Subject: benchtop robot for hot melt glue

Hello,

We supply dispensing equipment to builders of assembly cells, who put it to work inside their own machines. They ask us for a benchtop three-axis robot that lays beads and dots of reactive hot melt glue. We expect to sell 300 a year. It is a middle-priced product: sound, but without luxuries.

The glue comes in 300 ml aluminium cartridges, 47 mm across and 215 mm long, with an M15 x 1.5 nose. It may need up to 200 °C. An operator in heat-resistant gloves must be able to change a cartridge without tools and without burns.

The nozzle must reach 300 x 300 x 100 mm, at 500 mm/s across the work and 200 mm/s up and down. It should return to a point within 0.1 mm. Work and fixture weigh up to 10 kg together and stand up to 80 mm tall; some customers use taller fixtures and need the glue head set higher. Fixtures are held by M4 screws on a 40 mm grid. The vertical axis must carry 5 kg, glue head included.

The robot gets a bench space 750 mm wide and 700 mm deep, under a shelf 1 m above the bench, measured with bare table and leads unplugged. Two people must be able to lift it, so 70 kg at most.

There is single-phase 230 V through a standard IEC C13 lead, and 6 bar shop air in 6 mm tube. The cell talks to the robot over RS232 on a 9-pin connector. Rooms reach 30 °C. Our customers provide the guards, but an emergency stop must cut power to all three axes, and the head must not sink when power goes.

Regards,
Purchasing

The designer's answer:

**What moves, and what stays still**

The brief gives me a 300 x 300 x 100 mm box, 10 kg of work and a heated head of up to 5 kg. The first choice is which of them travels. A gantry that carries the head on all three axes leaves the work at rest, but then the beam (about 8 kg), the vertical unit (about 6 kg) and the head all run front to back, some 19 kg, and the hot conduits follow in two horizontal directions. If the work rides instead, the table and its load come to 12 kg and the beam stands still. I put the work on Y, and the head on X and Z.

The base is 530 x 540 mm. Two aluminium columns, 12 mm thick and 470 mm apart inside, hold the X beam. The head hangs well ahead of it, with the nozzle 170 mm behind the base's front. The Y unit is 497 mm long with its end plates. Centred under the nozzle it would stick out 78 mm at the front, so its centre goes to 282.5 mm and the fixture plate stands 112.5 mm ahead of its saddle on long risers. With 10 kg in the plate's middle, 60.5 mm beyond the saddle's edge, the overhang of the two risers, counted throughout as the 10 x 18 mm that they have at that edge, bends by 100 x 60.5³ / (3 x 69,000 x 9,720) = 0.01 mm. Their lower tails, screwed down from 36 mm behind it, add at most 100 x 60.5² x 36 / (3 x 69,000 x 1,667) = 0.04 mm.

The temperature controllers, gauge and air regulator go in a box on the left column. The base is already full with supply, drivers and controller, and the allowed 750 mm leaves room for it.

**Two belts and one screw**

At 500 mm/s a ball screw of 10 mm lead turns at 3,000 rpm, where a stepper has little torque left. A 20-tooth pulley on a 3 mm pitch belt moves 60 mm a turn, so the motor turns at 500 rpm. Its 1.2 N m of holding torque gives 1.2 / 0.00955 = 126 N at the belt. I count on 60 N in motion, an estimate. Less 10 N of friction, that accelerates the 12 kg table at 4.2 m/s², and it reaches full speed in 0.12 s and 30 mm.

A full step is 0.3 mm, so the position depends on microstepping. Friction of 10 N against 126 N displaces the rotor by about 0.08 rad of the 1.57 rad in a step, or 0.015 mm. That leaves room inside 0.1 mm without an encoder.

Z is different, because the load hangs. Five kilograms plus 1.1 kg of moving plates is 60 N. On the same belt drive it would load the motor with 0.57 N m at standstill, more than a 0.5 N m brake can hold. On a 12 x 10 ball screw it is 60 x 0.01 / 6.28 = 0.1 N m. The screw still runs back under that load, so the motor has the 0.5 N m spring brake. At 200 mm/s it turns at 1,200 rpm.

X and Y share one extruded bed profile, cut to 473 and 503 mm. Its closed cells can't be milled from bar, and some 290 m a year in one section justifies a die. Each bed carries two 15 mm rails, 70 mm apart. On X, a 5 kg head 198 mm ahead of the rail seats and the Z unit behind it make about 14 N m. Shared by two pairs of blocks, that is 14 / 0.07 / 2 = 100 N a block, against a rating of 4.61 kN. The same saddle serves both axes: it reaches round the cover, through slots with 1 mm or less between plate and cover lip.

**Keeping the heat in the glue**

The cartridge stands in a bronze liner inside a 200 W band heater. A heated aluminium block with an 80 W cartridge heater takes the melt down to the valve. Pulsed air alone could meter the glue, but the air space above the plunger grows as the cartridge empties, and the cut-off grows slower with it. I use a needle valve. Air at 5 bar under the 20 mm piston lifts with 0.5 x 302 = 151 N against a spring of 49 N shut and 60 N open.

Heat must not reach the Z slide. The barrel's adapter stands on a 6 mm ring of glass-filled PPS, with 1,810 mm² in contact. At 0.3 W/m K and 150 K across it, about 14 W pass, and the four stainless screws through it add about 10 W. A PTFE bush does the same job at the top, and PTFE covers the barrel and the cap. The cartridge stands 15.5 mm out of the liner to give a gloved hand a grip, and the cap screws on by hand.

The heater block and valve are as hot as the glue, and the cell's guard is open while a cartridge is changed. PTFE 4 mm thick, laid straight on them, would still reach 30 + 170 x 0.1 / 0.116 = 177 °C outside. So a folded sheet guard stands in front and at both sides, with 6 mm of air or more behind it. That air passes about 7 W/m²K and the outside sheds about 10, which gives 30 + 170 x 7 / 17 = 100 °C in front of the valve. The guard hangs from the lower ring, on the cool side of the PPS. In steel it would weigh 0.36 kg and take the head to 5.1 kg. In aluminium it weighs 0.12 kg, and the head stays at about 4.9 kg.

**Power, stop and leads**

The heaters take 280 W and the 350 W, 24 V supply about 400 W with its losses. That is some 700 W. Without power factor correction the supply can draw 3.4 A at 230 V, and the heaters draw 1.2 A: 4.6 A in all, just 8% below the inlet's 5 A fuse. The supply's share is an estimate, so the fuse's size stays open until the draw is measured. Two stop relays in series feed the drivers, the brake and the valve's solenoid. The mushroom button drops both, and only the reset button pulls them in again. These relays aren't in the model yet, which shows the connection board bare. Z's motor, brake and sensor cables run through a drag chain on the beam. The three hot conduits hang free from plugs of different sizes and are clipped at the head, so that no pull reaches a heater lead.

**Making, building and servicing 300 a year**

At this volume I avoid moulds and press tools. Covers and panels are 1.5 mm sheet, laser-cut and mostly folded. Plates and most blocks are milled from 6061 aluminium, frame bars are sawn and drilled, and most barrel parts are turned. Dowels set the axes square. Where both dowels stand in one jig-drilled bar, the mating piece has one hole and one slot, which takes up the scatter of their distance.

The frame goes together first, then tray and electrics. Each axis is built on the bench and bolted in. The nut's bracket on Z has no dowels: it finds the screw's line and is tightened last. The head is leak-tested before it goes on. Its guard comes off downward after four screws, to reach the valve. Holes in the covers and tray let a key tension either belt on the finished robot. The back plate has a second set of dowel holes, which raises the head by 35 mm for tall fixtures.

**Against the brief**

- Reach of 300 x 300 x 100 mm: met, with 4.5 mm at each end of X and Y and 2 mm on Z before the stops. The fixture plate is only 200 x 150 mm, so larger fixtures overhang it.
- Work 80 mm tall: met. The nozzle stands 3 to 103 mm above the plate, or 38 to 138 mm with the head raised. Work that rises more than 70 mm above the glued point must keep clear of the head's guard, which reaches 57 mm to either side of the nozzle, 22 mm ahead of it and 92 mm behind it. Above 45 mm it must also clear the nozzle's hexagon, above 56 mm the seat block with its screw heads, and above 66 mm the cleaning plug, 46 mm behind the nozzle.
- M4 grid of 40 mm: met, 20 threads.
- Speeds of 500 and 200 mm/s: to be tested with full loads.
- 10 kg on the table: met for strength. At the plate's front edge and on one riser alone it gives 100 x 135.5 / 540 = 25 MPa, against a yield of 240 MPa. At the front end of travel the loaded table lowers the front cross bar by about 0.15 mm, which the taught height must include.
- 5 kg on Z: met, 60 N in all against an estimated 220 N usable.
- Return within 0.1 mm: to be tested. The columns are the weak spot sideways: 60 N bends them by 60 x 407³ / (2 x 12 x 69,000 x 15,840) = 0.15 mm, counting their ends as rigidly held and no help from their covers. This happens only while X accelerates, so I set the controller's ramp for beads to 1.5 m/s². The 11 kg on X then push with 17 N, which bends the columns by 0.04 mm, and full speed takes 83 mm to reach.
- Bench space: met, 665 mm wide and 603 mm deep with the table at its front stop.
- Shelf at 1 m: met, 880 mm with the head raised and Z at the top.
- 70 kg: met by estimate, 59 kg.
- Cartridge change in gloves: not met yet. The guard keeps hands off the heater block and valve from the front and the sides, at about 100 °C where the gloves must bear a cartridge at 200 °C. The seat block and nozzle below it stay bare and as hot as the glue, and so does the block's back, which faces the gantry. That burn hazard stays open: they need a cover, and the guard a back. No tool is needed, but the cartridge's nose screws into the adapter, so the grip on 15.5 mm of smooth, hot aluminium is to be tested. So are the surface temperatures of barrel, cap and guard.
- 200 °C in a 30 °C room: to be tested. I expect the air regulator on the cap to reach its limit of 60 °C in a room of 36 °C.
- Mains lead, 6 mm air tube and RS232: met, with a C14 inlet, a 6 mm push-in union and a D-sub 9 socket.
- Emergency stop: not shown until the board is drawn with its relays and the cut to all three axes is tested.
- No sinking: the brake holds five times the load, but how far the head drops before it closes has to be measured.
- Middle price: not costed. I need quotes, and a target price from Purchasing.

Other compromises remain. About 0.09 ml of glue lies beyond the needle's seat and may string after a bead; if trials show it, the seat must move nearer the tip. Behind the covers' open slots, the rails have only their blocks' wipers against dirt.

design.py (build123d, millimetres) builds the pieces and their assembly, and ends with product, the parts list, where each made piece names the folder of its shop programs. Its other words: bodies: what moves as one, the first standing still; joins: how the copies of a body hold; joints: a tree, each at 0 in the pose drawn; stops: copies that meet at the end of a range; couples: gears, screws, belts and cables; springs: their two ends; cables: drawn only; order: each copy with the way it comes from, and how far; show: about six seconds of the product at work; beside: lies by the product; slings: cloth or cord fast to two bodies; carries: the load of its use; yearly: how many are made in a year; spec: the ratings, loads, sizes and flows of such a product; drives: what moves each axis; tools: tool points with their payload; unit: two parts of one bought reducer or screw. Part 1 of 5:

FILE: design.py
"""Benchtop hot melt dispenser: a table on Y, and a heated 300 ml barrel with a needle valve on X and Z."""

import itertools
import math
from functools import cache

from build123d import *


UP, DOWN, LEFT, RIGHT, FRONT, BACK = (0, 0, 1), (0, 0, -1), (-1, 0, 0), (1, 0, 0), (0, -1, 0), (0, 1, 0)


def pair(half, middle=0):
    return (middle - half, middle + half)


def row(middle, pitch, count):
    return [middle + (k - (count - 1) / 2) * pitch for k in range(count)]


def spots(way, x, y, z):
    """A place at each x, y and z given, on a face that looks the way named."""
    values = [v if isinstance(v, (tuple, list)) else [v] for v in (x, y, z)]
    return [Location(Plane(point, z_dir=way)) for point in itertools.product(*values)]


def stand(point, way, x_dir=RIGHT):
    return Location(Plane(point, x_dir=x_dir, z_dir=way))


def lifted(places, height):
    return [at * Pos(0, 0, height) for at in places]


def turned_over(places):
    return [at * Rot(180, 0, 0) for at in places]


def spread(frames, places):
    return [frame * at for frame in frames for at in places]


# ---------------------------------------------------------------- standards
PITCH = {3: 0.5, 4: 0.7, 5: 0.8, 6: 1, 8: 1.25, 10: 1.5}  # ISO 261, coarse
CLEAR = {3: 3.4, 4: 4.5, 5: 5.5, 6: 6.6, 8: 9, 10: 11}  # ISO 273, medium
COUNTERBORE = {3: 6, 4: 7.5, 5: 9.5, 6: 11}
SINK_D = 9  # for M4 countersunk heads, ISO 10642
BEARING = {685: (5, 6.9, 11, 5), 688: (8, 10.6, 16, 5), 6000: (10, 15.1, 26, 8)}  # bore, inner ring, outside and width
CLINCH = {3: (4.2, 6.3, 1.5), 4: (5.4, 7.9, 2)}  # self-clinching nuts: hole, body and height
CLINCH_HOLE = {d: sizes[0] for d, sizes in CLINCH.items()}
PIPE_D, PIPE_PITCH, PIPE_CORE, PIPE_L = 9.73, 0.907, 8.8, 9  # G1/8, ISO 228
LEAD_IN, PRESS, RING_PRESS = 0.4, 0.02, 0.01  # interference of pins, and of bearing rings
SLIP, PIN_SPARE = 0.02, 1.5  # a dowel's play in the piece that comes off, and the room under its end in a blind hole
PIN_SLOT = 2  # over a jig-drilled pair of dowels the second hole is a slot, so much longer than wide
SHEET = 1.5
BEND = 2 * SHEET  # outer radius of a fold
EDGE_BREAK = 0.25  # the cut edges of sheet that is too large for the tumbler are brushed

# ---------------------------------------------------------------- travel and pose
TRAVEL, Z_TRAVEL = 300, 100
OVERRUN, Z_OVERRUN = 4.5, 2  # from the controller's limit to the buffer
POSE_X, POSE_Y = -69, 36

# ---------------------------------------------------------------- base
BASE_W, BASE_D, FOOT_H = 530, 540, 30
SKIN_X = BASE_W / 2 - SHEET  # outer faces of the white panels, inside the deck's lip
PANEL_PLAY = 0.4  # between the deck's lip and each end of the front and rear panel
TRAY_T, TRAY_RIM, TRAY_BACK = 3, 22, 533
TRAY_Z = FOOT_H + TRAY_T
BAR_X, BAR_W, BAR_H, BAR_Y = 225, 20, 60, (22, 530)  # side bars
BAR_Z = TRAY_Z + BAR_H
CROSS_L, CROSS_W, CROSS_H, CROSS_OFFSET = 469, 30, 20, 5.5  # cross bars, set outward to clear the Y motor
CROSS_Z = BAR_Z + CROSS_H
POST_H, POST_X, DECK_BAR_W, DECK_BAR_H = 40, 74, 12, 10  # posts and bars under the deck's inner edges
DECK_Z, DECK_LIP = CROSS_Z + POST_H + DECK_BAR_H + SHEET, 20
DECK_SEAM, SEAM_GAP = 379.5, 0.2  # the deck is butted in front of the columns, so that its front lifts off the electrics
STIFFENER_W, STIFFENER_T, STIFFENER_L, SEAM_STRIP_L, SEAM_STRIP_X = 40, 6, 400, 150, 157  # flats bonded under the long covers and the deck's seam
TRIM_L = 60  # edge trim in the deck's cable ways
PANEL_TOP, PANEL_LAP = DECK_Z - SHEET, 20
NOTCH_X, NOTCH_Z, NOTCH_Y = 174, 88, 12  # recess of the blue panel
BLUE_X, BLUE_Z = 190, 100
RIM_SCREW_Z = 44
CORNER_X, CORNER_Z = 250, (75, 140)  # fasteners at the panels' corners
FOOT_D, FOOT_Y = 54, (52, 500)
STRIP_X, STRIP_W, STRIP_Y, STRIP_T = 243, 34, (30, 220), 1
BUTTON_Y = row(131, 44, 4)  # three push buttons, then the stop
BUTTON_D, STOP_D = 19, 16
ROCKER_CUT = (28.5, 22)
DSUB_CUT, DSUB_POSTS = (19.5, 11), 25  # D-sub 9, DIN 41652
INLET_CUT, INLET_SCREWS = (27.5, 32), 40  # IEC 60320 C14 with fuse

# ---------------------------------------------------------------- axis module, twice: x along the travel, z = 0 on the rail seats
BED_W, BED_H, BED_WALL, BED_CORNER = 132, 38, 4, 5  # extruded bed
WEB_Z = (-14, -6)
TROUGH_Y, TROUGH_Z, CHANNEL_Y = 20, -10, 32  # belt trough above the web and motor channel below it
LAND_Y, LAND_STOCK = (26.5, 46), 1.5  # the rail lands and what is milled off them
Y_BED_L, X_BED_L = 473, 503
BED_BOLT_END, BED_BOLT_Y = 10.5, 53
RAIL_Y, RAIL_W, RAIL_L, RAIL_PITCH, RAIL_HOLES = 35, 15, 420, 40, 11
RAIL = {15: dict(high=10, sink=4.5, top=16, gap=4, wide=32, long=42.1, steel=26.7, holes=(20, 25), deep=4),
        12: dict(high=8, sink=4.5, top=13, gap=3, wide=27, long=34.7, steel=21.7, holes=(15, 20), deep=3.5)}  # miniature rails MGN15C and MGN12C
BLOCK_X = 27
MOTOR_W, MOTOR_L, MOTOR_HOLES, MOTOR_PILOT, MOTOR_FLANGE, SHAFT_D, SHAFT_L, SHAFT_FLAT = 56.4, 56, 47.14, 38.1, 5, 8, 21, 3.5  # NEMA 23
BELT_PITCH, BELT_W, BELT_TEETH, PULLEY_TEETH = 3, 15, 268, 20  # HTD 804-3M-15
BELT_BACK, BELT_LAND, BELT_TOOTH = 0.8, 0.38, 1.15  # HTD 3M
PULLEY_R = PULLEY_TEETH * BELT_PITCH / (2 * math.pi)
PULLEY_X = (BELT_TEETH - PULLEY_TEETH) * BELT_PITCH / 4
PULLEY_HUB, PULLEY_FLANGE, PULLEY_FACE = 6, 1.2, 16.3
PULLEY_L = PULLEY_FACE + 2 * PULLEY_FLANGE
PULLEY_Z = WEB_Z[0] + 2 + PULLEY_HUB  # underside of the flanges
BELT_Z = PULLEY_Z + PULLEY_L / 2
SLIDE_X, SLIDE_W, SLIDE_T, TONGUE_W, TONGUE_END, LUG_L, LUG_Z = (-26, 18), 60, 6, 12, 8, 10, 4  # idler slide
SLIDE_SLOT, LOCK_SLOT, PULL_Z = (-32, 16), 12, -2
KEY_HOLE = 9  # in the covers and the tray, for the key that tensions a belt from outside
AXLE_D, AXLE_PRESS, AXLE_COLLAR, IDLER_BEARING = 5, 6, 6.8, BEARING[685][3]
CLAMP_L, CLAMP_T, CLAMP_Z, CLAMP_PLATE = 30, 8, -9, 4.5  # belt clamp
CLAMP_Y = PULLEY_R + BELT_BACK - 0.1  # it squeezes the belt by 0.1
SADDLE_L, SADDLE_W, PLATE_T = 104, 180, 10
SADDLE_Z = RAIL[15]["top"]
RISER_W, RISER_H, RISER_Y, RISER_SCREW_X, RISER_FOOT_X = 10, 18, 85, 44, 26
RISER_Z = SADDLE_Z + PLATE_T
DOWEL_D, DOWEL_L = 5, 30
# dowels: diameter, length, and how much of it stands out of the piece that it is pressed into
COLUMN_PIN, CROSS_PIN, BED_PIN, TABLE_PIN = (8, 24, 10), (DOWEL_D, 24, 12), (DOWEL_D, 16, 5), (DOWEL_D, 16, 6)
SUPPORT_PIN, RAIL_PIN, HEAD_PIN, VALVE_PIN = (4, 12, 6), (4, 12, 2.5), (DOWEL_D, 16, 8), (3, 10, 4.5)
COVER_Z, COVER_LIP = 36, 9
END_T, END_W = 12, 120  # end plates
BUFFER_Z, BUFFER_H = SADDLE_Z + PLATE_T / 2, 10
BUFFER_X = TRAVEL / 2 + OVERRUN + SADDLE_L / 2
SENSOR_Y, SENSOR_HOLES, SENSOR_BASE = 59, 19, 3.5
FLAG_L, FLAG_FOOT, FLAG_DROP = 30, 14, 14

# ---------------------------------------------------------------- table
Y_MID, Y_COVER_W = 282.5, 154
TABLE_W, TABLE_D, TABLE_GRID, TABLE_CORNER = 200, 150, 40, 3
TOE_GAP, TAIL_FROM, TAIL_H, TAIL_END, TAIL_SCREW_X = 5, 80, 10, 18, (-16, 10)  # each riser reaches back to the saddle with a low tail
WINDOW_X, WINDOW_END = (62, 73.5), 36  # the deck's opening under the cover: half widths at its ends and between

# ---------------------------------------------------------------- gantry
COLUMN_X, COLUMN_T, COLUMN_Y, COLUMN_Z = 241, 12, (381.5, 491.5), (35, 627)
COLUMN_FRONT, COLUMN_BACK = COLUMN_Y[0] - SHEET, COLUMN_Y[1] + SHEET
COLUMN_SCREW_Z = (186, 476)
BEAM_Z, BEAM_H = 566, 156
BEAM_FOOT, BEAM_TOP = pair(BEAM_H / 2, BEAM_Z)
X_SEAT_Y = COLUMN_FRONT - SHEET + COVER_Z
LEDGE_Z = BEAM_Z - BED_W / 2  # the bed lies on a ledge of each column
HOOD_Y = X_SEAT_Y - SADDLE_Z + 0.8  # the saddle's slot lets no finger in
WAY_X, WAY_Y = 252.5, 476  # cable way inside each column cover
HOLDER_W, HOLDER_D, HOLDER_Z, HOLDER_BACK = 88, 35, (463, 514), 528
CHAIN_Y, CHAIN_W, CHAIN_H, CHAIN_R, CHAIN_LINKS, CHAIN_ENDS, CHAIN_BEND_X = 468, 27, 20, 42, 28, (-190, POSE_X + 45), 108
CHAIN_WAY = (15, 28)  # where the chain's cables go down through the hood
CHAIN_Z = pair(CHAIN_R, BEAM_TOP + CHAIN_H / 2 + CHAIN_R)

# ---------------------------------------------------------------- Z unit: y = 0 on the bed's face, z = 0 at its foot
Z_FOOT, Z_FACE_Y = 385, X_SEAT_Y - RISER_Z - RISER_H - PLATE_T
HOUSING_W, HOUSING_Y, EAVE_Z, ROOF_Z, RIDGE_Y, HOUSING_BACK = 104, -80, 353, 373, -10, 128
Z_BED_W, Z_BED_H = HOUSING_W - 2 * SHEET, 340
Z_RAIL_X, Z_RAIL_W, Z_RAIL_L, Z_RAIL_PITCH, Z_RAIL_HOLES, Z_RAIL_MID, Z_BLOCK_Z = 30, 12, 200, 25, 8, 107, 22
CARRIAGE_W, CARRIAGE_H, CARRIAGE_Z = 90, 80, 57
CARRIAGE_Y = -RAIL[12]["top"] - PLATE_T
CARRIAGE_FOOT, CARRIAGE_TOP = pair(CARRIAGE_H / 2, CARRIAGE_Z)
RIB_H, SLIDE_Y, TOOL_T = 60, HOUSING_Y - SHEET, 8  # ribs and slide plate
SCREW_Y, SCREW_D, SCREW_LEAD, NUT_D, NUT_PCD = -38.5, 12, 10, 24, 32  # ball screw 1210
SUPPORT_W, SUPPORT_H, LOWER_H, CAP_T, PAD_H = 44, 20, 12, 4, 3  # nut bracket and bearing blocks
UPPER_Z = CARRIAGE_TOP + Z_TRAVEL + Z_OVERRUN + PAD_H
UPPER_TOP = UPPER_Z + SUPPORT_H
CAP_GAP = 0.4  # the fixed bearings stand so far out of their seat, so that the cap clamps their outer rings
SUPPORT_SCREW_X, SUPPORT_PIN_X = 8, 17
MOUNT_W, MOUNT_D, MOUNT_Z = 60, 68, 260  # motor mount
COUPLING_Z, COUPLING_L, SPACER_L, BRAKE_L = 234, 25, 5, 25
LOCK_PITCH, LOCK_NUT_H, FLOAT = 0.75, 5.2, 1
Z_SENSOR_Z = 225
SHELF_Z = CHAIN_Z[1] - CHAIN_H / 2 - Z_FOOT  # floor of the box that takes the drag chain

# ---------------------------------------------------------------- head: on the barrel's axis, z = 0 under the lower ring
HEAD_Z, PLATE_Y, BACK_W, BACK_H = 376, 47, 106, 198
HEAD_Y = Z_FACE_Y + SLIDE_Y - 2 * TOOL_T - PLATE_Y
HEAD_SCREW_X, HEAD_SCREW_PITCH = 48, 35
HEAD_SCREW_Z = row(137.5, HEAD_SCREW_PITCH, 4)
RING_D, RING_H, TOP_RING_D, TOP_RING_H = 100, 30, 92, 10
RING_FLOOR, RING_HOLE = 4, 46
SLEEVE_D, SLEEVE_BORE, SLEEVE_Z = 88, 80, (26, 200)
SLEEVE_SEAT, CUSHION_Z = SLEEVE_D + 1, 20  # the sleeve stands on a foam ring, with room to grow when hot
SPACER_T, SPIGOT_D, ADAPTER_D, ADAPTER_Z = 6, 44, 66, (-1, 34)
ADAPTER_SEAT = RING_FLOOR + SPACER_T
LINER_D, LINER_BORE, LINER_Z, LINER_PITCH, LINER_THREADS, RELIEF = 56, 48, (22, 222), 1.5, (13, 14), 3  # the cartridge stands 15.5 out of it, for a gloved hand
LINER_TURN, KEY_SLOT = -135, (8, 4.2, 2)  # a set screw stands in this slot, so that the cap can't turn the liner: length, width and depth
LINER_BUSH = (LINER_D + 0.6, 64)  # keeps the liner's heat out of the upper ring
CARTRIDGE_D, CARTRIDGE_L, NOSE_D, NOSE_PITCH = 47, 215, 15, 1.5  # 300 ml aluminium cartridge, nose M15 x 1.5
CARTRIDGE_FOOT, FILL_Z, NOSE_TIP, NOSE_THREAD, GLUE_WAY = LINER_Z[0] + 0.5, 206, 10, 9.5, 7
NOSE_RING, NOSE_CORD, NOSE_GROOVE = 9, 3, 15.2  # the nose's O-ring is wider than the thread, and stays in its undercut
NOSE_Z = NOSE_TIP - 0.8 * NOSE_CORD
CAP_D, CAP_Z, CAP_THREAD, CAP_PITCH, CAP_CEILING, CAP_BORE = 64, (212.5, 261), 15, 2, 240, 52  # it closes in five turns, with 4.5 to spare for a short cartridge
GASKET_BORE, GASKET_D, GASKET_T, GASKET_GROOVE = 40, 55, 3, (55.3, 3.15)  # an undercut keeps the gasket in the cap
CAP_COVER_D, CAP_COVER_Z, CAP_COVER_HOLE = 73, (CAP_Z[0], 266.5), 22
COUPLER_H, REGULATOR_H, REGULATOR_AXIS, REGULATOR_TURN = 41, 39, 18.5, 40
BAND_Z, WIRE_BUSH_D = (45, 185), 8.5  # band heater, and the bushes of its leads
PROBE_D, PROBE_Z, PROBE_OUT = 1.5, (sum(BAND_Z) / 2, BAND_Z[1] + 5), 33  # the barrel's thermocouple lies in a groove of the liner, its tip under the band's middle
CONDUIT_D, SENSOR_CONDUIT_D, TUBE_D = 13, 12, 6
CLIP_W, CLIP_T, CLIP_REACH, CLIP_TURN, CLIP_FLAT = 10, 1.3, 13, 205, 0.5  # P-clips take the conduits' pull; one sits on a flat of the lower ring
STAY_W, STAY_Y, STAY_H = 72, (45, 60), 40  # the bracket of the other two, behind the cap
BLOCK_BACK = 18
HEATER_D, HEATER_L = 6.02, 30  # cartridge heater in its reamed hole

# ---------------------------------------------------------------- valve: on the needle's axis, z = 0 under the body
VALVE_W, VALVE_D, VALVE_H, VALVE_Y, VALVE_Z = 35, 28, 61, -46, -98
PORT_Z, WEEP_Z, AIR_Z, VALVE_SCREW_X = 15.5, 35, 37, 11.5
CYLINDER_D, CYLINDER_Z, GLAND_D, GLAND_Z, LANTERN_H, SEAL_H, CHAMBER = 20, 47, 7.3, 29, 6, 3, (7.5, 23)
LANTERN_D, SEAL_LEAD_IN, AIR_SEAL_CORD = 8.2, 0.35, 2.5  # the glue seal drops past the cross holes untouched, and the air seal stays above them
BUSH_D, BUSH_PITCH, BUSH_Z, BUSH_THREAD, BUSH_SLOT = 12, 1, 41.5, 3.5, 1.5  # the guide bush unscrews to renew both
NEEDLE_D, NEEDLE_LIFT, PISTON_Z, PISTON_H, PISTON_GROOVE = 4, 1, 48, 7, (16.6, 2.5)
NEEDLE_STUD, PISTON_BOSS, LANTERN_WAIST = 5.5, (7.5, 3), (6, 3.15)
NEEDLE_TOP, PISTON_TOP = PISTON_Z + NEEDLE_STUD, PISTON_Z + PISTON_H + PISTON_BOSS[1]
VALVE_CAP_T, BOSS_D, BOSS_H = 3, 15, 10
SPRING_D, SPRING_WIRE, SPRING_L, SPRING_FREE, SPRING_COILS = 11, 1.4, 12, 16.5, 3.5  # 49 N shut and 60 N open
SEAT_W, SEAT_D, SEAT_H = 32, 26, 11
NOZZLE_AF, NOZZLE_Z, NOZZLE_THREAD, NOZZLE_WAY = 12, (-25, -12, -2), 8, 2  # foot, shoulder and seat
STEM_D, STEM_BORE, STEM_Z, STEM_TAPER = 5, 1, (-70, -17), 12
STEM_SOCKET = STEM_D + 0.1  # gap for the silver solder
SEAL_DEEP = 1.15  # seat of a 1.5 mm face seal
GUARD_GAP, GUARD_Y, GUARD_Z, GUARD_TAB = 5, (-67.5, 46), (VALVE_Z, -12, 18), 10  # sheet guard, on the barrel's axis: only its tabs, behind this y, rise beside the lower ring
GUARD_X = RING_D / 2 + GUARD_GAP + SHEET  # the valve block's conduit passes inside it

# ---------------------------------------------------------------- side box
BOX_X, BOX_Y, BOX_Z = (-365, -BASE_W / 2), (COLUMN_FRONT, 510), (297, BEAM_TOP)
BOX_MID = sum(BOX_X) / 2
BOX_WALL = BOX_X[1] - SHEET
CONTROL_CUT = 45  # 1/16 DIN
SCREEN = ((-17.5, 16), (-6, 18))
GAUGE_D, KNOB_NECK, TOGGLE_D, BULKHEAD_D, ROUND_PLUG_L = 40, 30, 6, 12, 26
SOCKET_D = (16, 20, 12)  # barrel heater, valve block, barrel sensor: no plug fits another's socket

# ---------------------------------------------------------------- pendant: y up its face, z = 0 in its middle
PENDANT_X, PENDANT_LEAN, PENDANT_T, PENDANT_L = -188, 26, 28, 203
PLUG_L, BOOT_D, BOOT_R, POST_L = 47, 9, 19, 5  # its plugs, and the jack posts of a D-sub
PENDANT_OFF = PENDANT_T / 2 + BEND  # it leans on the deck's front fold and stands on its plug's boot
PENDANT_DROP = (DECK_Z - BEND - BOOT_D / 2 + PENDANT_OFF * math.sin(math.radians(PENDANT_LEAN))) / math.cos(math.radians(PENDANT_LEAN)) - PLUG_L
KEY_X, KEY_Y = row(0, 14.7, 4), (106, 91.5, 77, 64, 53, 42, 31)

# ---------------------------------------------------------------- connection board
BOARD_W, BOARD_D, BOARD_T, BOARD_HOLES, BOARD_POST = 150, 100, 1.6, (140, 90), 10
BOARD_PLUGS = {"supply": (-52, 42), "X driver": (20, 43), "Y driver": (36, 43), "Z driver": (52, 43), "controller power": (-53, -5.5), "fan": (-42, -5.5),
               "stop": (4, -4.5), "brake": (66, 7), "solenoid": (66, -5), "signals": (64, -26),
               "X home": (-58, -43), "Y home": (-46, -43), "Z home": (-34, -43), "start": (-22, -43), "pause": (-10, -43), "reset": (16, -43)}

# ---------------------------------------------------------------- where the units stand
TABLE_AHEAD = Y_MID - HEAD_Y - VALVE_Y  # the plate stands ahead of its saddle, so that its middle is under the nozzle at mid travel
Y_AXIS = stand((0, Y_MID, CROSS_Z + BED_H), UP, BACK)
X_AXIS = stand((0, X_SEAT_Y, BEAM_Z), FRONT)
AXES, BED_LENGTHS = [Y_AXIS, X_AXIS], [Y_BED_L, X_BED_L]
SADDLES = [Y_AXIS * Pos(POSE_Y, 0, 0), X_AXIS * Pos(POSE_X, 0, 0)]
ENDS = [axis * Rot(0, 0, turn) * Pos(length / 2, 0, 0) for axis, length in zip(AXES, BED_LENGTHS) for turn in (180, 0)]
MOTOR_END, IDLER_END = [Pos(x, 0, 0) * Rot(0, 0, 180) for x in pair(PULLEY_X)]  # the idlers are at the rear and on the right, where a key reaches them
MOTORS = spread(AXES, [MOTOR_END * Pos(0, 0, WEB_Z[0])])
MOTOR_LEAD = stand((MOTOR_W / 2 + 2, 0, 7 - MOTOR_L), RIGHT, UP)
MOTOR_CASES = [MOTORS[0] * Rot(0, 0, 90), MOTORS[1] * Rot(0, 0, 180)]  # the leads of both leave to the right
PULLEYS = spread(AXES, [MOTOR_END * Pos(0, 0, PULLEY_Z)])
IDLERS = spread(AXES, [IDLER_END])
TABLE = SADDLES[0] * Pos(-TABLE_AHEAD, 0, 0)
RISER_SEATS = [Pos(0, y, RISER_Z) for y in pair(RISER_Y)]
RISERS = spread([TABLE, SADDLES[1]], RISER_SEATS)
STIFFENERS = spread(AXES, [Pos(0, 0, COVER_Z - SHEET)])
BLOCKS = [Pos(x, y, 0) for y in pair(RAIL_Y) for x in pair(BLOCK_X)]
HOME = Pos(-TRAVEL / 2 - FLAG_L / 2, SENSOR_Y, WEB_Z[1])
Z_UNIT = Pos(POSE_X, Z_FACE_Y, Z_FOOT)
Z_RAILS = [stand((x, 0, Z_RAIL_MID), FRONT, UP) for x in pair(Z_RAIL_X)]
Z_BLOCKS = [stand((x, 0, z), FRONT, UP) for x in pair(Z_RAIL_X) for z in pair(Z_BLOCK_Z, CARRIAGE_Z)]
Z_SCREW = Z_UNIT * Pos(0, SCREW_Y, 0)
Z_MOTOR = stand((0, SCREW_Y, MOUNT_Z + PLATE_T), DOWN, FRONT)
Z_MOTOR_CASE = Z_UNIT * Z_MOTOR * Rot(0, 0, 90)
Z_HOME = stand((Z_RAIL_X + (PLATE_T + SHEET) / 2, 0, Z_SENSOR_Z), FRONT, UP)
RIBS = [Pos(x, 0, 0) for x in pair(Z_RAIL_X)]
HEAD = Pos(POSE_X, HEAD_Y, HEAD_Z)
VALVE = HEAD * Pos(0, VALVE_Y, VALVE_Z)
LINER = HEAD * Rot(0, 0, LINER_TURN)
CAP_REGULATOR = HEAD * Pos(0, 0, CAP_Z[1] + COUPLER_H) * Rot(0, 0, REGULATOR_TURN)
CAP_KNOB, CAP_GAUGE = stand((0, 0, REGULATOR_AXIS), RIGHT, UP), stand((0, 49, REGULATOR_AXIS), BACK, LEFT)
CAP_ELBOW = CAP_REGULATOR * Pos(0, 0, REGULATOR_H) * Rot(0, 0, -REGULATOR_TURN)
SIDE_BARS = [Pos(x, 0, 0) for x in pair(BAR_X)]
CROSS_Y = pair(Y_BED_L / 2 - BED_BOLT_END + CROSS_OFFSET, Y_MID)
CROSS_BARS = [Pos(0, y, CROSS_Z) * Rot(0, 0, turn) for y, turn in zip(CROSS_Y, (0, 180))]
DECK_BARS = [Pos(x, Y_MID, PANEL_TOP) for x in pair(POST_X)]
SEAM_STRIPS = [Pos(x, DECK_SEAM, PANEL_TOP) for x in pair(SEAM_STRIP_X)]
TRIMS = [Pos(0, WAY_Y + 13 - TRIM_L / 2, PANEL_TOP) * Rot(0, 0, turn) * Pos(WAY_X + 5, 0, 0) for turn in (180, 0)]
CHAIN_GROMMET = Pos(4.5 - WAY_X, CHAIN_Y, BEAM_TOP)
COLUMNS = [Pos(x, 0, 0) for x in pair(COLUMN_X)]
SIDE_PANELS = [Pos(0, BASE_D / 2, 0) * Rot(0, 0, turn) for turn in (180, 0)]
FEET = spots(UP, pair(BAR_X), FOOT_Y, 0)
SUPPLY = stand((-135, 350, TRAY_Z), UP, FRONT)
DRIVERS = [stand((x, 400, TRAY_Z), UP, BACK) for x in row(140, 45, 3)]  # Z, Y and X
CONTROLLER = Pos(115, 150, TRAY_Z)
BOARD = Pos(-130, 150, TRAY_Z + BOARD_POST)
FAN = Pos(140, 275, TRAY_Z)
TERMINALS = Pos(-135, 478, TRAY_Z)
INLET = stand((-60, BASE_D - SHEET, 62), BACK, LEFT)
ROCKERS = [stand((-128, NOTCH_Y, 65), FRONT), stand((BOX_MID, COLUMN_FRONT, 618), FRONT)]
DSUBS = [stand((113, NOTCH_Y, 64), FRONT), stand((60, BASE_D - SHEET, 62), BACK, LEFT)]  # pendant, and RS232 at the rear
BUTTONS = spots(UP, STRIP_X, BUTTON_Y[:3], DECK_Z + STRIP_T)
STOP = Pos(STRIP_X, BUTTON_Y[3], DECK_Z + STRIP_T)
CONTROLS = [stand((BOX_MID, COLUMN_FRONT, z), FRONT) for z in (565, 496)]
TOGGLE, GAUGE, REGULATOR = [stand((BOX_MID, COLUMN_FRONT, z), FRONT) for z in (448, 401, 345)]
SOCKETS = [Pos(-350, 420, BEAM_TOP), Pos(-323, 444, BEAM_TOP), Pos(-338, 476, BEAM_TOP)]  # in the order of SOCKET_D
BULKHEADS = [stand((-348, 450, BOX_Z[0]), DOWN), Pos(-339, 394, BEAM_TOP), Pos(-300, 416, BEAM_TOP)]  # shop air in, air to the valve, air to the cartridge
RELAYS = [stand((BOX_WALL, 480, z), LEFT, UP) for z in (575, 505)]
SOLENOID = stand((BOX_WALL, 452, 445), LEFT, BACK)
GROMMET = stand((BOX_WALL, WAY_Y, 385), LEFT, UP)
PENDANT = Pos(PENDANT_X, BEND, DECK_Z - BEND) * Rot(90 - PENDANT_LEAN, 0, 0) * Pos(0, -PENDANT_DROP, PENDANT_OFF)
PLUGS = [DSUBS[0] * Pos(0, 0, POST_L), PENDANT * stand((0, 0, 0), FRONT)]

# ---------------------------------------------------------------- hole patterns: each place is the mouth of a thread
BAR_TOP_HOLES = spots(UP, 0, [y for middle in CROSS_Y for y in pair(8, middle)], BAR_Z)
BAR_FOOT_HOLES = spots(DOWN, 0, (130, 270, 440), TRAY_Z)
COLUMN_BOLT_Y, COLUMN_BOLT_Z = pair(36, sum(COLUMN_Y) / 2), pair(15, TRAY_Z + BAR_H / 2)
COLUMN_BOLTS = [at for x, way in zip(pair(COLUMN_X + COLUMN_T / 2), (LEFT, RIGHT)) for at in spots(way, x, COLUMN_BOLT_Y, COLUMN_BOLT_Z)]
COLUMN_FACE_HOLES = spots(FRONT, 0, COLUMN_Y[0], COLUMN_SCREW_Z)
COLUMN_BACK_HOLES = spots(BACK, 0, COLUMN_Y[1], COLUMN_SCREW_Z)
HOOD_HOLES = spots(BACK, 0, COLUMN_Y[1], pair(35, BEAM_Z))
BLUE_HOLES = spots(FRONT, row(0, 153, 3), NOTCH_Y + SHEET, RIM_SCREW_Z)
SIDE_HOLES = spots(RIGHT, SKIN_X - SHEET, row(0, 200, 3), RIM_SCREW_Z)
LIP_HOLES = spots(RIGHT, SKIN_X, pair(90), DECK_Z - 13)
STUD_SEATS = spots(BACK, pair(CORNER_X), BEND, CORNER_Z)
REAR_HOLES = spots(BACK, pair(CORNER_X), BASE_D - BEND, CORNER_Z)
DECK_REAR_HOLES = spots(UP, (*pair(228), *pair(85)), 527, PANEL_TOP)
POST_HOLES = spots(UP, pair(POST_X), CROSS_OFFSET, 0)
DECK_BAR_HOLES = lifted(spread(CROSS_BARS, POST_HOLES), POST_H + DECK_BAR_H)
STRIP_HOLES = spots(UP, STRIP_X, (STRIP_Y[0] + 7, STRIP_Y[1] - 7), DECK_Z)
SUPPLY_HOLES = spots(DOWN, pair(75), pair(25), 0)
DRIVER_HOLES = spots(UP, pair(56), 0, 0)
CONTROLLER_HOLES = spots(UP, pair(80), pair(35), 0)
BOARD_POSTS = spots(UP, pair(BOARD_HOLES[0] / 2), pair(BOARD_HOLES[1] / 2), -BOARD_POST) + spots(UP, 4, pair(BOARD_HOLES[1] / 3), -BOARD_POST)
FAN_HOLES = spots(UP, pair(35.75), pair(35.75), 0)
TERMINAL_HOLES = spots(UP, pair(36), 0, 0)
EARTH_HOLES = spots(UP, -60, 440, TRAY_Z)
PANEL_EARTHS = [stand((-160, NOTCH_Y + SHEET, 75), BACK, LEFT), stand((-10, BASE_D - BEND, 50), FRONT, LEFT),  # studs on the blue and the rear panel
                stand((BOX_X[0] + SHEET, 495, 325), RIGHT, UP), stand((-SKIN_X, 415, 385), RIGHT, BACK)]  # and on the box's lid and the left column's cover
INLET_HOLES = spots(UP, pair(INLET_SCREWS / 2), 0, 0)
DSUB_HOLES = spots(UP, pair(DSUB_POSTS / 2), 0, 0)
RAIL_SEATS = spots(UP, row(0, RAIL_PITCH, RAIL_HOLES), pair(RAIL_Y), 0)
MOTOR_SEATS = spots(DOWN, pair(MOTOR_HOLES / 2), pair(MOTOR_HOLES / 2), 0)
LOCK_HOLES = spots(DOWN, -4, pair(MOTOR_HOLES / 2), WEB_Z[0])
SENSOR_SEATS = spots(UP, pair(SENSOR_HOLES / 2), 0, 0)
END_HOLES = spots(RIGHT, 0, pair(RAIL_Y), -7)
END_FACE_HOLES = spots(RIGHT, END_T, pair(40), 22)
END_SIDE_HOLES = spots(RIGHT, END_T, pair(50), -24)
END_TOP_HOLES = spots(UP, END_T / 2, pair(50), COVER_Z - SHEET)
BUFFER_HOLES = spots(LEFT, 0, 0, BUFFER_Z)
PULL_HOLES = spots(RIGHT, END_T, 0, PULL_Z)
Y_PULL, X_PULL = spread(ENDS[1:2], PULL_HOLES), spread(ENDS[3:], PULL_HOLES)
CLAMP_TOP_HOLES = spots(UP, pair(5), CLAMP_Y + CLAMP_T / 2, SADDLE_Z)
CLAMP_HOLES = spots(FRONT, pair(CLAMP_L / 2 - 3.5), CLAMP_Y, pair(BELT_W / 2 + 1.85, BELT_Z))
FLAG_HOLES = spots(DOWN, pair(8), SENSOR_Y + 8.5, SADDLE_Z)
RISER_TOP_HOLES = spots(UP, pair(RISER_SCREW_X), 0, RISER_H)
RISER_FOOT_HOLES = spots(DOWN, pair(RISER_FOOT_X), 0, 0)
TAIL_HOLES = spots(UP, TAIL_SCREW_X, 0, 0)
Z_RAIL_SEATS = spots(FRONT, pair(Z_RAIL_X), 0, row(Z_RAIL_MID, Z_RAIL_PITCH, Z_RAIL_HOLES))
SUPPORT_Z = (LOWER_H / 2, UPPER_Z + SUPPORT_H / 2, MOUNT_Z + PLATE_T / 2)
LOWER_HOLES, UPPER_HOLES, MOUNT_HOLES = [spots(BACK, pair(SUPPORT_SCREW_X), 0, z) for z in SUPPORT_Z]
BEARING_CAP_HOLES = spots(UP, pair(15), pair(13, SCREW_Y), UPPER_TOP)
NUT_HOLES = spots(UP, pair(NUT_PCD / 8**0.5), pair(NUT_PCD / 8**0.5, SCREW_Y), CARRIAGE_Z + SUPPORT_H / 2)
BRACKET_HOLES = spots(FRONT, pair(17.5), CARRIAGE_Y, CARRIAGE_Z)
RIB_BACK_HOLES, RIB_FRONT_HOLES = [spots(way, 0, y, pair(18, CARRIAGE_FOOT + RIB_H / 2)) for way, y in ((BACK, CARRIAGE_Y), (FRONT, SLIDE_Y))]
RIB_FLAG_HOLES = spots(RIGHT, PLATE_T / 2, -44, pair(8, CARRIAGE_FOOT + RIB_H / 2))
HOUSING_HOLES = spots(LEFT, -Z_BED_W / 2, PLATE_T / 2, (30, 170, 310)) + spots(RIGHT, Z_BED_W / 2, PLATE_T / 2, (30, 170, 310))
APRON_HOLES = spots(FRONT, 0, HOUSING_Y + SHEET, LOWER_H / 2)
ROOF_HOLES = spots(BACK, pair(12), HOUSING_BACK - SHEET, ROOF_Z - 13)
SHELF_HOLES = spots(BACK, pair(25), PLATE_T, SHELF_Z - 18)
CHAIN_END_HOLES = spots(UP, -20, pair(5.5), -CHAIN_H / 2)
CHAIN_BRACKETS = [Pos(x, CHAIN_Y, z) for x, z in zip(CHAIN_ENDS, CHAIN_Z)]
HEAD_HOLES = spots(FRONT, pair(HEAD_SCREW_X), PLATE_Y + TOOL_T, HEAD_SCREW_Z[::-1])
HEAD_SCREWED = HEAD_HOLES[:3] + HEAD_HOLES[4:7]  # the lowest holes set the head higher
RING_HOLES = spots(BACK, pair(35), PLATE_Y, RING_H / 2)
GUARD_HOLES = spots(LEFT, -RING_D / 2, (18, 38), 10) + spots(RIGHT, RING_D / 2, (18, 38), 10)
TOP_RING_HOLES = spots(UP, pair(30), PLATE_Y + TOOL_T / 2, BACK_H)
WIRE_HOLES = spots(UP, pair(14), 36.5, BACK_H + TOP_RING_H)
LINER_SET = Rot(0, 0, LINER_TURN) * stand((LINER_D / 2 - KEY_SLOT[2], 0, BACK_H + 6), RIGHT, UP)
RING_CLIP = Rot(0, 0, CLIP_TURN) * stand((RING_D / 2 - CLIP_FLAT, 0, 12), RIGHT, BACK)
STAY_CLIPS = [stand((-29, STAY_Y[1] - SHEET, 241), FRONT, DOWN), stand((7, STAY_Y[1] - SHEET, 236), FRONT)]
CLIPS = [RING_CLIP, *STAY_CLIPS]  # valve block, barrel heater, barrel sensor
ADAPTER_HOLES = spots(DOWN, pair(26), pair(12), ADAPTER_SEAT)
BLOCK_TOP_HOLES = spots(UP, pair(11.5), pair(11.5), ADAPTER_Z[0])
CAP_HOLES = [Rot(0, 0, turn) * Pos(24, 0, CAP_Z[1]) for turn in (90, 210, 330)]
HEATER = stand((-VALVE_W / 2, 11, VALVE_Z + PORT_Z), LEFT, UP)
HEATER_SET = spots(BACK, 0, BLOCK_BACK, VALVE_Z + PORT_Z)
BLOCK_PROBE = stand((-VALVE_W / 2, 11, VALVE_Z + 28), LEFT, UP)
CUT_OUT = stand((0, BLOCK_BACK, -42), BACK, UP)
BLOCK_EARTH = stand((0, BLOCK_BACK, -68), BACK, LEFT)
CUT_OUT_HOLES = spots(UP, pair(12), 0, 0)
VALVE_HOLES = spots(FRONT, pair(VALVE_SCREW_X), VALVE_D / 2, PORT_Z)
VALVE_CAP_HOLES = spots(UP, pair(13.5), pair(10), VALVE_H)
LANTERN_SET = stand((0, LANTERN_WAIST[0] / 2, WEEP_Z), BACK, UP)
CLEANING_PORT = stand((0, 0, VALVE_Z), DOWN)
SEAT_HOLES = spots(DOWN, pair(12), pair(9), 0)
PULLEY_SETS = [stand((SHAFT_FLAT, 0, -PULLEY_HUB / 2), RIGHT, UP), stand((0, SHAFT_D / 2, -PULLEY_HUB / 2), BACK)]  # where the tips of the set screws bear
COUPLING_SETS = spots(FRONT, 0, -SHAFT_FLAT, pair(7.5, COUPLING_Z + COUPLING_L / 2))
GLUE_PORT = stand((0, VALVE_Y + VALVE_D / 2, VALVE_Z + PORT_Z), FRONT)
AIR_PORT = stand((-VALVE_W / 2, 0, AIR_Z), LEFT, UP)
BOX_TOP_HOLES, HOLDER_TOP_HOLES = spread(ENDS[2:3], END_SIDE_HOLES), spread(ENDS[3:], END_SIDE_HOLES)
HOLDER_Y = HOLDER_TOP_HOLES[0].position.Y
BOX_FOOT_HOLES, HOLDER_FOOT_HOLES = spots(LEFT, -SKIN_X, (400, 470), 315), spots(RIGHT, SKIN_X, HOLDER_Y, 475)
LID_HOLES = spots(UP, -355, (478, 496), BOX_Z[1] - SHEET) + spots(DOWN, -355, (478, 496), BOX_Z[0] + SHEET)
RELAY_HOLES = spots(UP, pair(23.8), 0, 0)
SOLENOID_HOLES = spots(UP, pair(17.5), 9, 0)
BOX_EARTH = spots(LEFT, BOX_WALL, 490, 345)
REGULATOR_PORTS = [stand((x, y, -28), way, DOWN) for x, y, way in ((-20, 0, LEFT), (20, 0, RIGHT), (0, 20, BACK), (0, -20, FRONT))]  # in, valve, gauge, cartridge
SOLENOID_PORTS = [stand((0, 13.5, 9), BACK), stand((-20, -13.5, 9), FRONT)]  # supply, outlet

# ---------------------------------------------------------------- dowels: each place is where one stands out of the piece that it is pressed into
COLUMN_PIN_Y, COLUMN_PIN_Z = pair(45, sum(COLUMN_Y) / 2), TRAY_Z + BAR_H / 2
COLUMN_PINS = [at for x, way in zip(pair(BAR_X + BAR_W / 2), (LEFT, RIGHT)) for at in spots(way, x, COLUMN_PIN_Y, COLUMN_PIN_Z)]
CROSS_PINS = spots(UP, 0, CROSS_Y[1], BAR_Z)  # the rear cross bar and the bed on it set Y square to X; the front bar follows them
BED_PINS = spots(UP, pair(42), CROSS_OFFSET, 0)
TABLE_PINS = [Pos(0, 0, RISER_H), stand((TABLE_AHEAD, 0, 0), DOWN)]  # up into the plate, and down into the saddle
LOWER_PINS, UPPER_PINS, MOUNT_PINS = [spots(FRONT, pair(SUPPORT_PIN_X), 0, z) for z in SUPPORT_Z]
RAIL_PINS = spots(FRONT, -Z_RAIL_X - (Z_RAIL_W + RAIL_PIN[0]) / 2, 0, pair((Z_RAIL_HOLES - 1) * Z_RAIL_PITCH / 2, Z_RAIL_MID))  # the left Z rail is pushed against these
HEAD_PINS = spots(FRONT, 0, PLATE_Y + TOOL_T, (65, 170))
BLOCK_PINS = spots(UP, 0, pair(14), ADAPTER_Z[0])
VALVE_PINS = [stand((x, VALVE_D / 2, z), FRONT) for x, z in zip(pair(VALVE_SCREW_X), (24, 46))]
SEAT_PINS = spots(DOWN, pair(12), 0, 0)


def block_holes(size):
    along, across = RAIL[size]["holes"]
    return spots(UP, pair(along / 2), pair(across / 2), RAIL[size]["top"])


def bed_holes(length):
    return spots(UP, pair(length / 2 - BED_BOLT_END), pair(BED_BOLT_Y), -BED_H)


def seen_from(frame, places):
    return spread([frame.inverse()], places)


Y_BED_PINS = seen_from(Y_AXIS, spread(CROSS_BARS[1:], BED_PINS))


# ---------------------------------------------------------------- features
def slab(x, y, z, mode=Mode.ADD):
    """A block between two values of each coordinate."""
    with Locations(Pos(*[sum(span) / 2 for span in (x, y, z)])):
        Box(*[abs(b - a) for a, b in (x, y, z)], mode=mode)


def rod(d, z0, z1, mode=Mode.ADD, places=(Pos(),)):
    with Locations(*lifted(places, (z0 + z1) / 2)):
        Cylinder(d / 2, abs(z1 - z0), mode=mode)


def hexagon(flats, z0, z1, mode=Mode.ADD):
    with BuildSketch(Plane.XY.offset(z0)) as section:
        RegularPolygon(flats / 2, 6, major_radius=False)
    extrude(section.sketch, z1 - z0, mode=mode)


def turned(profile, mode=Mode.ADD, places=(Pos(),)):
    """A body of revolution about z, from its outline as (diameter, z)."""
    with BuildPart() as body:
        with BuildSketch(Plane.XZ):
            Polygon(*[(d / 2, z) for d, z in profile], align=None)
        revolve()
    with Locations(*places):
        add(body.part, mode=mode)


def bored(places, d, depth, lead_in=0):
    """Holes with a flat floor, or right through, into the face."""
    mouth = [(d + 2 * lead_in, 0), (d, -lead_in)] if lead_in else [(d, 0)]
    turned([(0, 0), *mouth, (d, -depth), (0, -depth)], Mode.SUBTRACT, places)


def drilled(places, d, depth):
    """Blind holes that end in the drill's point."""
    turned([(0, 0), (d, 0), (d, -depth), (0, -depth - d / 2 / math.tan(math.radians(59)))], Mode.SUBTRACT, places)


def tapped(places, d, depth):
    """Blind threads, drilled three pitches deeper."""
    drilled(places, round(d - PITCH[d], 1), depth + 3 * PITCH[d])
    bored(places, d, depth)


def cleared(places, thread, thickness, sink=0):
    """Clearance holes through the piece that lies on these threads, counterbored by sink."""
    bored(lifted(places, thickness), CLEAR[thread], thickness)
    if sink:
        bored(lifted(places, thickness), COUNTERBORE[thread], sink)


def pressed(places, pin, through=0):
    """Reamed holes that grip these dowels: blind, or through the thickness given."""
    d, length, out = pin
    bored(places, d - PRESS, through) if through else drilled(places, d - PRESS, length - out + PIN_SPARE)


def located(places, pin, through=0):
    """Reamed holes that slide onto these dowels: blind, or through the thickness given."""
    d, _, out = pin
    bored(turned_over(places), d + SLIP, through) if through else drilled(turned_over(places), d + SLIP, out + PIN_SPARE)


def located_with_slot(places, pin, through):
    """A reamed hole for the first of two dowels, and a slot for the second that points at it and takes up the scatter of their distance."""
    (first, second), width = places, pin[0] + SLIP
    located([first], pin, through)
    with BuildSketch(Plane(second.position, x_dir=second.position - first.position, z_dir=Plane(second).z_dir)) as slot:
        SlotCenterToCenter(PIN_SLOT, width)
    extrude(slot.sketch, through, mode=Mode.SUBTRACT)


def pierced(places, d):
    rod(d, -2 * BEND, 2 * BEND, Mode.SUBTRACT, places)


def cut_out(places, width, height, radius=0.3, reach=BEND):
    with BuildSketch(*[Plane(at) for at in places]) as windows:
        RectangleRounded(width, height, radius)
    extrude(windows.sketch, reach, both=True, mode=Mode.SUBTRACT)


def flange(a, b, out, up, length, t=SHEET, angle=90, wider=0):
    """Folds a sheet that runs outward to the edge a-b (its outer corner) upward, with an inner radius of t; the leg may be wider than the fold."""
    a, b, out, up = map(Vector, (a, b, out, up))
    setback = 2 * t * math.tan(math.radians(angle / 2))
    edge = Plane((a + b) / 2 - out * setback + up * t / 2, x_dir=b - a, z_dir=out)
    axis = Axis(a - out * setback + up * 2 * t, out.cross(up))
    with BuildSketch(edge) as fold:
        Rectangle((b - a).length, t)
    revolve(fold.sketch, axis, angle)
    with BuildSketch(edge) as leg:
        Rectangle((b - a).length + 2 * wider, t)
    extrude(leg.sketch.rotate(axis, angle), length - setback)


def edge_waste(edge, rim, size):
    """What a chamfer takes off one edge of this face, up to the edge's ends."""
    across = Plane(edge @ 0, x_dir=rim.normal_at(edge @ 0), z_dir=edge % 0)
    diamond = Wire.make_polygon([across.from_local_coords(corner) for corner in ((size, 0), (0, size), (-size, 0), (0, -size))])
    return Solid.sweep(Face(diamond), edge, is_frenet=True)


def break_edges(sheet, size, t=SHEET):
    """Chamfers a sheet's windows, large holes and outline on both faces; screw holes stay square, and with a size of 0 all is as the laser leaves it."""
    if not size:
        return
    through = [edge for edge in sheet.edges() if abs(edge.length - t) < 1e-4]
    rims = [face for face in sheet.faces() if 2 * face.area < t * sum(edge.length for edge in face.edges()) and set(face.edges()) & set(through)]
    screw_holes = [edge for edge in sheet.edges() if edge.is_closed and 2 * edge.radius < KEY_HOLE - 0.1]
    square, inner = {*through, *screw_holes}, {edge for face in sheet.faces() for wire in face.inner_wires() for edge in wire.edges()}
    windows = [edge for edge in sheet.edges() if edge in inner and edge not in square]
    outline = [edge_waste(edge, rim, size) for rim in rims for edge in rim.edges() if edge not in inner and edge not in square]
    if windows:
        chamfer(windows, size)
    add(outline, mode=Mode.SUBTRACT)


# ================================================================ base
@cache
def make_side_bar():
    with BuildPart() as bar:
        slab(pair(BAR_W / 2), BAR_Y, (TRAY_Z, BAR_Z))
        tapped(BAR_TOP_HOLES, 6, 13)
        tapped(BAR_FOOT_HOLES, 5, 12)
        tapped(spots(DOWN, 0, FOOT_Y, TRAY_Z), 10, 24)
        bored(spots(RIGHT, BAR_W / 2, COLUMN_BOLT_Y, COLUMN_BOLT_Z), 8, BAR_W)
        pressed(spots(RIGHT, BAR_W / 2, COLUMN_PIN_Y, COLUMN_PIN_Z), COLUMN_PIN, BAR_W)
        pressed(CROSS_PINS, CROSS_PIN)
    return bar.part


@cache
def make_cross_bar():
    with BuildPart() as bar:
        slab(pair(CROSS_L / 2), pair(CROSS_W / 2), (-CROSS_H, 0))
        cleared(seen_from(CROSS_BARS[0], spread(SIDE_BARS, BAR_TOP_HOLES[:2])), 6, CROSS_H)
        bored(spots(UP, pair(BED_BOLT_Y), CROSS_OFFSET, 0), 6, CROSS_H)
        tapped(POST_HOLES, 4, 10)
        located(seen_from(CROSS_BARS[1], spread(SIDE_BARS, CROSS_PINS)), CROSS_PIN, CROSS_H)
        pressed(BED_PINS, BED_PIN, CROSS_H)
    return bar.part

def make_tray(edge=EDGE_BREAK):
    x, y = SKIN_X - SHEET, NOTCH_Y + SHEET
    flat_x, flat_y = x - 2 * TRAY_T, y + 2 * TRAY_T
    with BuildPart() as tray:
        slab(pair(flat_x), (flat_y, TRAY_BACK), (FOOT_H, TRAY_Z))
        flange((-flat_x, y, FOOT_H), (flat_x, y, FOOT_H), FRONT, UP, TRAY_RIM, TRAY_T)
        for side, way in ((-x, LEFT), (x, RIGHT)):
            flange((side, flat_y, FOOT_H), (side, TRAY_BACK, FOOT_H), way, UP, TRAY_RIM, TRAY_T)
        pierced(lifted(FEET, FOOT_H), CLEAR[10])
        pierced(spread(SIDE_BARS, BAR_FOOT_HOLES), CLEAR[5])
        pierced(spread([SUPPLY], SUPPLY_HOLES), CLEAR[4])
        pierced(BLUE_HOLES + spread(SIDE_PANELS, SIDE_HOLES) + EARTH_HOLES, 4)
        pierced(spread(DRIVERS, DRIVER_HOLES) + spread([CONTROLLER], CONTROLLER_HOLES) + spread([FAN], FAN_HOLES), 4)
        pierced(spread([BOARD], BOARD_POSTS) + spread([TERMINALS], TERMINAL_HOLES), 3)
        pierced(lifted(spread(IDLERS[:1], LOCK_HOLES), CROSS_Z + BED_H + WEB_Z[0] - TRAY_Z), KEY_HOLE)
        for across in row(0, 9, 7):  # the fan draws air through these slots
            cut_out([FAN * Pos(0, across, 0)], round(2 * math.sqrt(37**2 - across**2)), 5, 2, 2 * TRAY_T)
        break_edges(tray, edge, TRAY_T)
    return tray.part


def make_front_panel(edge=EDGE_BREAK):
    with BuildPart() as panel:
        slab(pair(SKIN_X - PANEL_PLAY), (SHEET, BEND), (FOOT_H, PANEL_TOP - BEND))
        slab(pair(NOTCH_X + BEND), (0, BEND), (FOOT_H, NOTCH_Z), Mode.SUBTRACT)
        flange((2 - SKIN_X, SHEET, PANEL_TOP), (SKIN_X - 2, SHEET, PANEL_TOP), UP, BACK, PANEL_LAP)
        for side, way in ((-NOTCH_X, RIGHT), (NOTCH_X, LEFT)):
            flange((side, SHEET, FOOT_H), (side, SHEET, NOTCH_Z - SHEET), way, BACK, NOTCH_Y - SHEET)
        break_edges(panel, edge)
    return panel.part


@cache
def make_side_panel(edge=EDGE_BREAK):
    end, top = BASE_D / 2 - BEND, PANEL_TOP - 5
    with BuildPart() as panel:
        slab((SKIN_X - SHEET, SKIN_X), pair(end - BEND), (FOOT_H, top))
        for y, way in ((-end, FRONT), (end, BACK)):
            flange((SKIN_X, y, FOOT_H), (SKIN_X, y, top), way, LEFT, PANEL_LAP + 2)
        pierced(spots(BACK, CORNER_X, pair(end), CORNER_Z) + LIP_HOLES, CLINCH_HOLE[4])
        pierced(SIDE_HOLES, CLEAR[4])
        break_edges(panel, edge)
    return panel.part


def make_rear_panel(edge=EDGE_BREAK):
    y = BASE_D - SHEET
    with BuildPart() as panel:
        slab(pair(SKIN_X - PANEL_PLAY), (y - SHEET, y), (FOOT_H, PANEL_TOP - BEND))
        for side in (-1, 1):
            flange((side * BED_W / 2, y, PANEL_TOP), (side * (SKIN_X - 2), y, PANEL_TOP), UP, FRONT, PANEL_LAP)
        pierced(DECK_REAR_HOLES, CLINCH_HOLE[4])
        pierced(REAR_HOLES, CLEAR[4])
        pierced([stand((0, y, Y_PULL[0].position.Z), BACK)], KEY_HOLE)
        cut_out([INLET], *INLET_CUT, 1)
        pierced(spread([INLET], INLET_HOLES), CLINCH_HOLE[3])
        cut_out(DSUBS[1:], *DSUB_CUT, 1)
        pierced(spread(DSUBS[1:], DSUB_HOLES), CLEAR[3])
        cut_out([stand((x, y, 68), BACK) for middle in pair(155) for x in row(middle, 10, 10)], 4, 44, 1.5)  # vents
        break_edges(panel, edge)
    return panel.part


def make_blue_panel(edge=EDGE_BREAK):
    with BuildPart() as panel:
        slab(pair(BLUE_X), (NOTCH_Y, NOTCH_Y + SHEET), (FOOT_H, BLUE_Z))
        fillet(panel.edges().filter_by(Axis.Y), 2)
        pierced(BLUE_HOLES, CLEAR[4])
        cut_out(ROCKERS[:1], *ROCKER_CUT)
        cut_out(DSUBS[:1], *DSUB_CUT, 1)
        pierced(spread(DSUBS[:1], DSUB_HOLES), CLEAR[3])
        break_edges(panel, edge)
    return panel.part


def deck(front, back, edge):
    """The part of the deck between two values of y."""
    x, near, far = BASE_W / 2, BEND, BASE_D - BEND
    window = Y_BED_L / 2 + END_T + 0.5
    with BuildPart() as sheet:
        slab(pair(x - BEND), (near, far), (PANEL_TOP, DECK_Z))
        for y, way in ((0, FRONT), (BASE_D, BACK)):
            flange((BEND - x, y, DECK_Z), (x - BEND, y, DECK_Z), way, DOWN, DECK_LIP, wider=BEND - 0.5)
        for side, way in ((-x, LEFT), (x, RIGHT)):
            flange((side, near, DECK_Z), (side, far, DECK_Z), way, DOWN, DECK_LIP, wider=1)
        with BuildSketch(Plane.XY.offset(DECK_Z)):
            with Locations((0, Y_MID)):
                RectangleRounded(2 * WINDOW_X[0], 2 * window, 1)
                RectangleRounded(2 * WINDOW_X[1], 2 * (window - WINDOW_END), 3)
        extrude(amount=-SHEET, mode=Mode.SUBTRACT)
        if front:  # a notch for each column, with the cable way beside it
            cut_out(spots(UP, pair(COLUMN_X + 5), front, DECK_Z), COLUMN_T + 11, 2 * (COLUMN_Y[1] + 0.5 - front), 0.8)
            cut_out([stand((0, BASE_D, DECK_Z - DECK_LIP), BACK)], KEY_HOLE, 2 * KEY_HOLE, 4)  # for the key that tensions the Y belt
        pierced(DECK_REAR_HOLES + DECK_BAR_HOLES + spread(SIDE_PANELS, LIP_HOLES), CLEAR[4])
        pierced(BUTTONS, BUTTON_D + 0.3)
        pierced([STOP], STOP_D + 0.3)
        pierced(STRIP_HOLES, CLINCH_HOLE[3])
        slab(pair(BASE_W), (front, back), (0, 2 * DECK_Z), Mode.INTERSECT)
        break_edges(sheet, edge)
    return sheet.part


def make_front_deck(edge=EDGE_BREAK):
    return deck(0, DECK_SEAM, edge)


def make_rear_deck(edge=EDGE_BREAK):
    return deck(DECK_SEAM + SEAM_GAP, BASE_D, edge)


@cache
def make_deck_bar():
    post = Y_BED_L / 2 - BED_BOLT_END
    with BuildPart() as bar:
        slab(pair(DECK_BAR_W / 2), pair(post + DECK_BAR_W / 2), (-DECK_BAR_H, 0))
        bored(spots(UP, 0, pair(post), 0), CLEAR[4], DECK_BAR_H)
    return bar.part


def bonded_flat(length):
    with BuildPart() as flat:
        slab(pair(length / 2), pair(STIFFENER_W / 2), (-STIFFENER_T, 0))
    return flat.part


@cache
def make_seam_strip():
    return bonded_flat(SEAM_STRIP_L)


@cache
def make_cover_stiffener():
    return bonded_flat(STIFFENER_L)


def make_button_strip(edge=EDGE_BREAK):
    with BuildPart() as strip:
        slab(pair(STRIP_W / 2, STRIP_X), STRIP_Y, (DECK_Z, DECK_Z + STRIP_T))
        fillet(strip.edges().filter_by(Axis.Z), 10)
        pierced(BUTTONS, BUTTON_D + 0.3)
        pierced([STOP], STOP_D + 0.3)
        pierced(STRIP_HOLES, CLEAR[3])
        break_edges(strip, edge, STRIP_T)
    return strip.part


# ================================================================ axis module
def bed_section():
    """The extruded profile: two closed cells under the rail lands, a belt trough above the web and a motor channel below it."""
    edge, (under, over) = BED_W / 2, WEB_Z
    with BuildSketch() as section:
        Polygon((0, under), (CHANNEL_Y, under), (CHANNEL_Y, -BED_H), (edge, -BED_H), (edge, over), (LAND_Y[1], over), (LAND_Y[1], LAND_STOCK),
                (LAND_Y[0], LAND_STOCK), (LAND_Y[0], over), (TROUGH_Y, over), (TROUGH_Y, TROUGH_Z), (0, TROUGH_Z), align=None)
        corners = [v for v in section.vertices() if v.X > 1]
        outer = min(corners, key=lambda v: v.Y - v.X)
        fillet([v for v in corners if v != outer], 0.5)
        fillet(min(section.vertices(), key=lambda v: v.Y - v.X), BED_CORNER)
        with Locations(((CHANNEL_Y + edge) / 2, (under - BED_H + BED_WALL) / 2)):
            RectangleRounded(edge - CHANNEL_Y - 2 * BED_WALL, BED_H - BED_WALL + under, 1.5, mode=Mode.SUBTRACT)
        mirror(about=Plane.YZ)
    return section.sketch


def axis_bed(length, pins=()):
    with BuildPart() as bed:
        extrude(Plane.YZ * bed_section(), length / 2, both=True)
        slab(pair(length), (-RAIL_Y - RAIL_W / 2, BED_W), (0, 5), Mode.SUBTRACT)  # rail seats, with a datum shoulder for the first rail
        tapped(RAIL_SEATS, 3, 8.5)
        bored([MOTOR_END * Pos(0, 0, TROUGH_Z)], MOTOR_PILOT + 0.1, TROUGH_Z - WEB_Z[0])
        bored(spread([MOTOR_END * Pos(0, 0, WEB_Z[0])], MOTOR_SEATS) + spread([IDLER_END], LOCK_HOLES), 4, WEB_Z[1] - WEB_Z[0])
        cut_out([IDLER_END * Pos(sum(SLIDE_SLOT) / 2, 0, TROUGH_Z)], SLIDE_SLOT[1] - SLIDE_SLOT[0], TONGUE_W + 0.4, 4.5, 5)
        bored(spread([HOME], SENSOR_SEATS), 3, WEB_Z[1] - WEB_Z[0])
        cleared(bed_holes(length), 6, BED_WALL)
        bored(lifted(bed_holes(length), BED_H + WEB_Z[1]), COUNTERBORE[6], WEB_Z[1] - WEB_Z[0] + 1)
        tapped(spread([Rot(0, 0, turn) * Pos(length / 2, 0, 0) for turn in (0, 180)], END_HOLES), 5, 12)
        if pins:
            located_with_slot(pins, BED_PIN, BED_WALL)
    return bed.part


def make_y_bed():
    return axis_bed(Y_BED_L, Y_BED_PINS)


def make_x_bed():
    return axis_bed(X_BED_L)


@cache
def make_end_plate():
    with BuildPart() as plate:
        slab((0, END_T), pair(END_W / 2), (-BED_H + 1, COVER_Z - SHEET))
        fillet(plate.edges().filter_by(Axis.X), 3)
        chamfer(plate.faces().sort_by(Axis.X)[-1].edges(), 1)  # clears the fold of the cover
        cleared(END_HOLES, 5, END_T, 5.5)
        cleared(lifted(PULL_HOLES, -END_T), 4, END_T, 5)
        bored(END_FACE_HOLES + END_SIDE_HOLES + BUFFER_HOLES, 4, END_T)
        tapped(END_TOP_HOLES, 4, 9)
    return plate.part
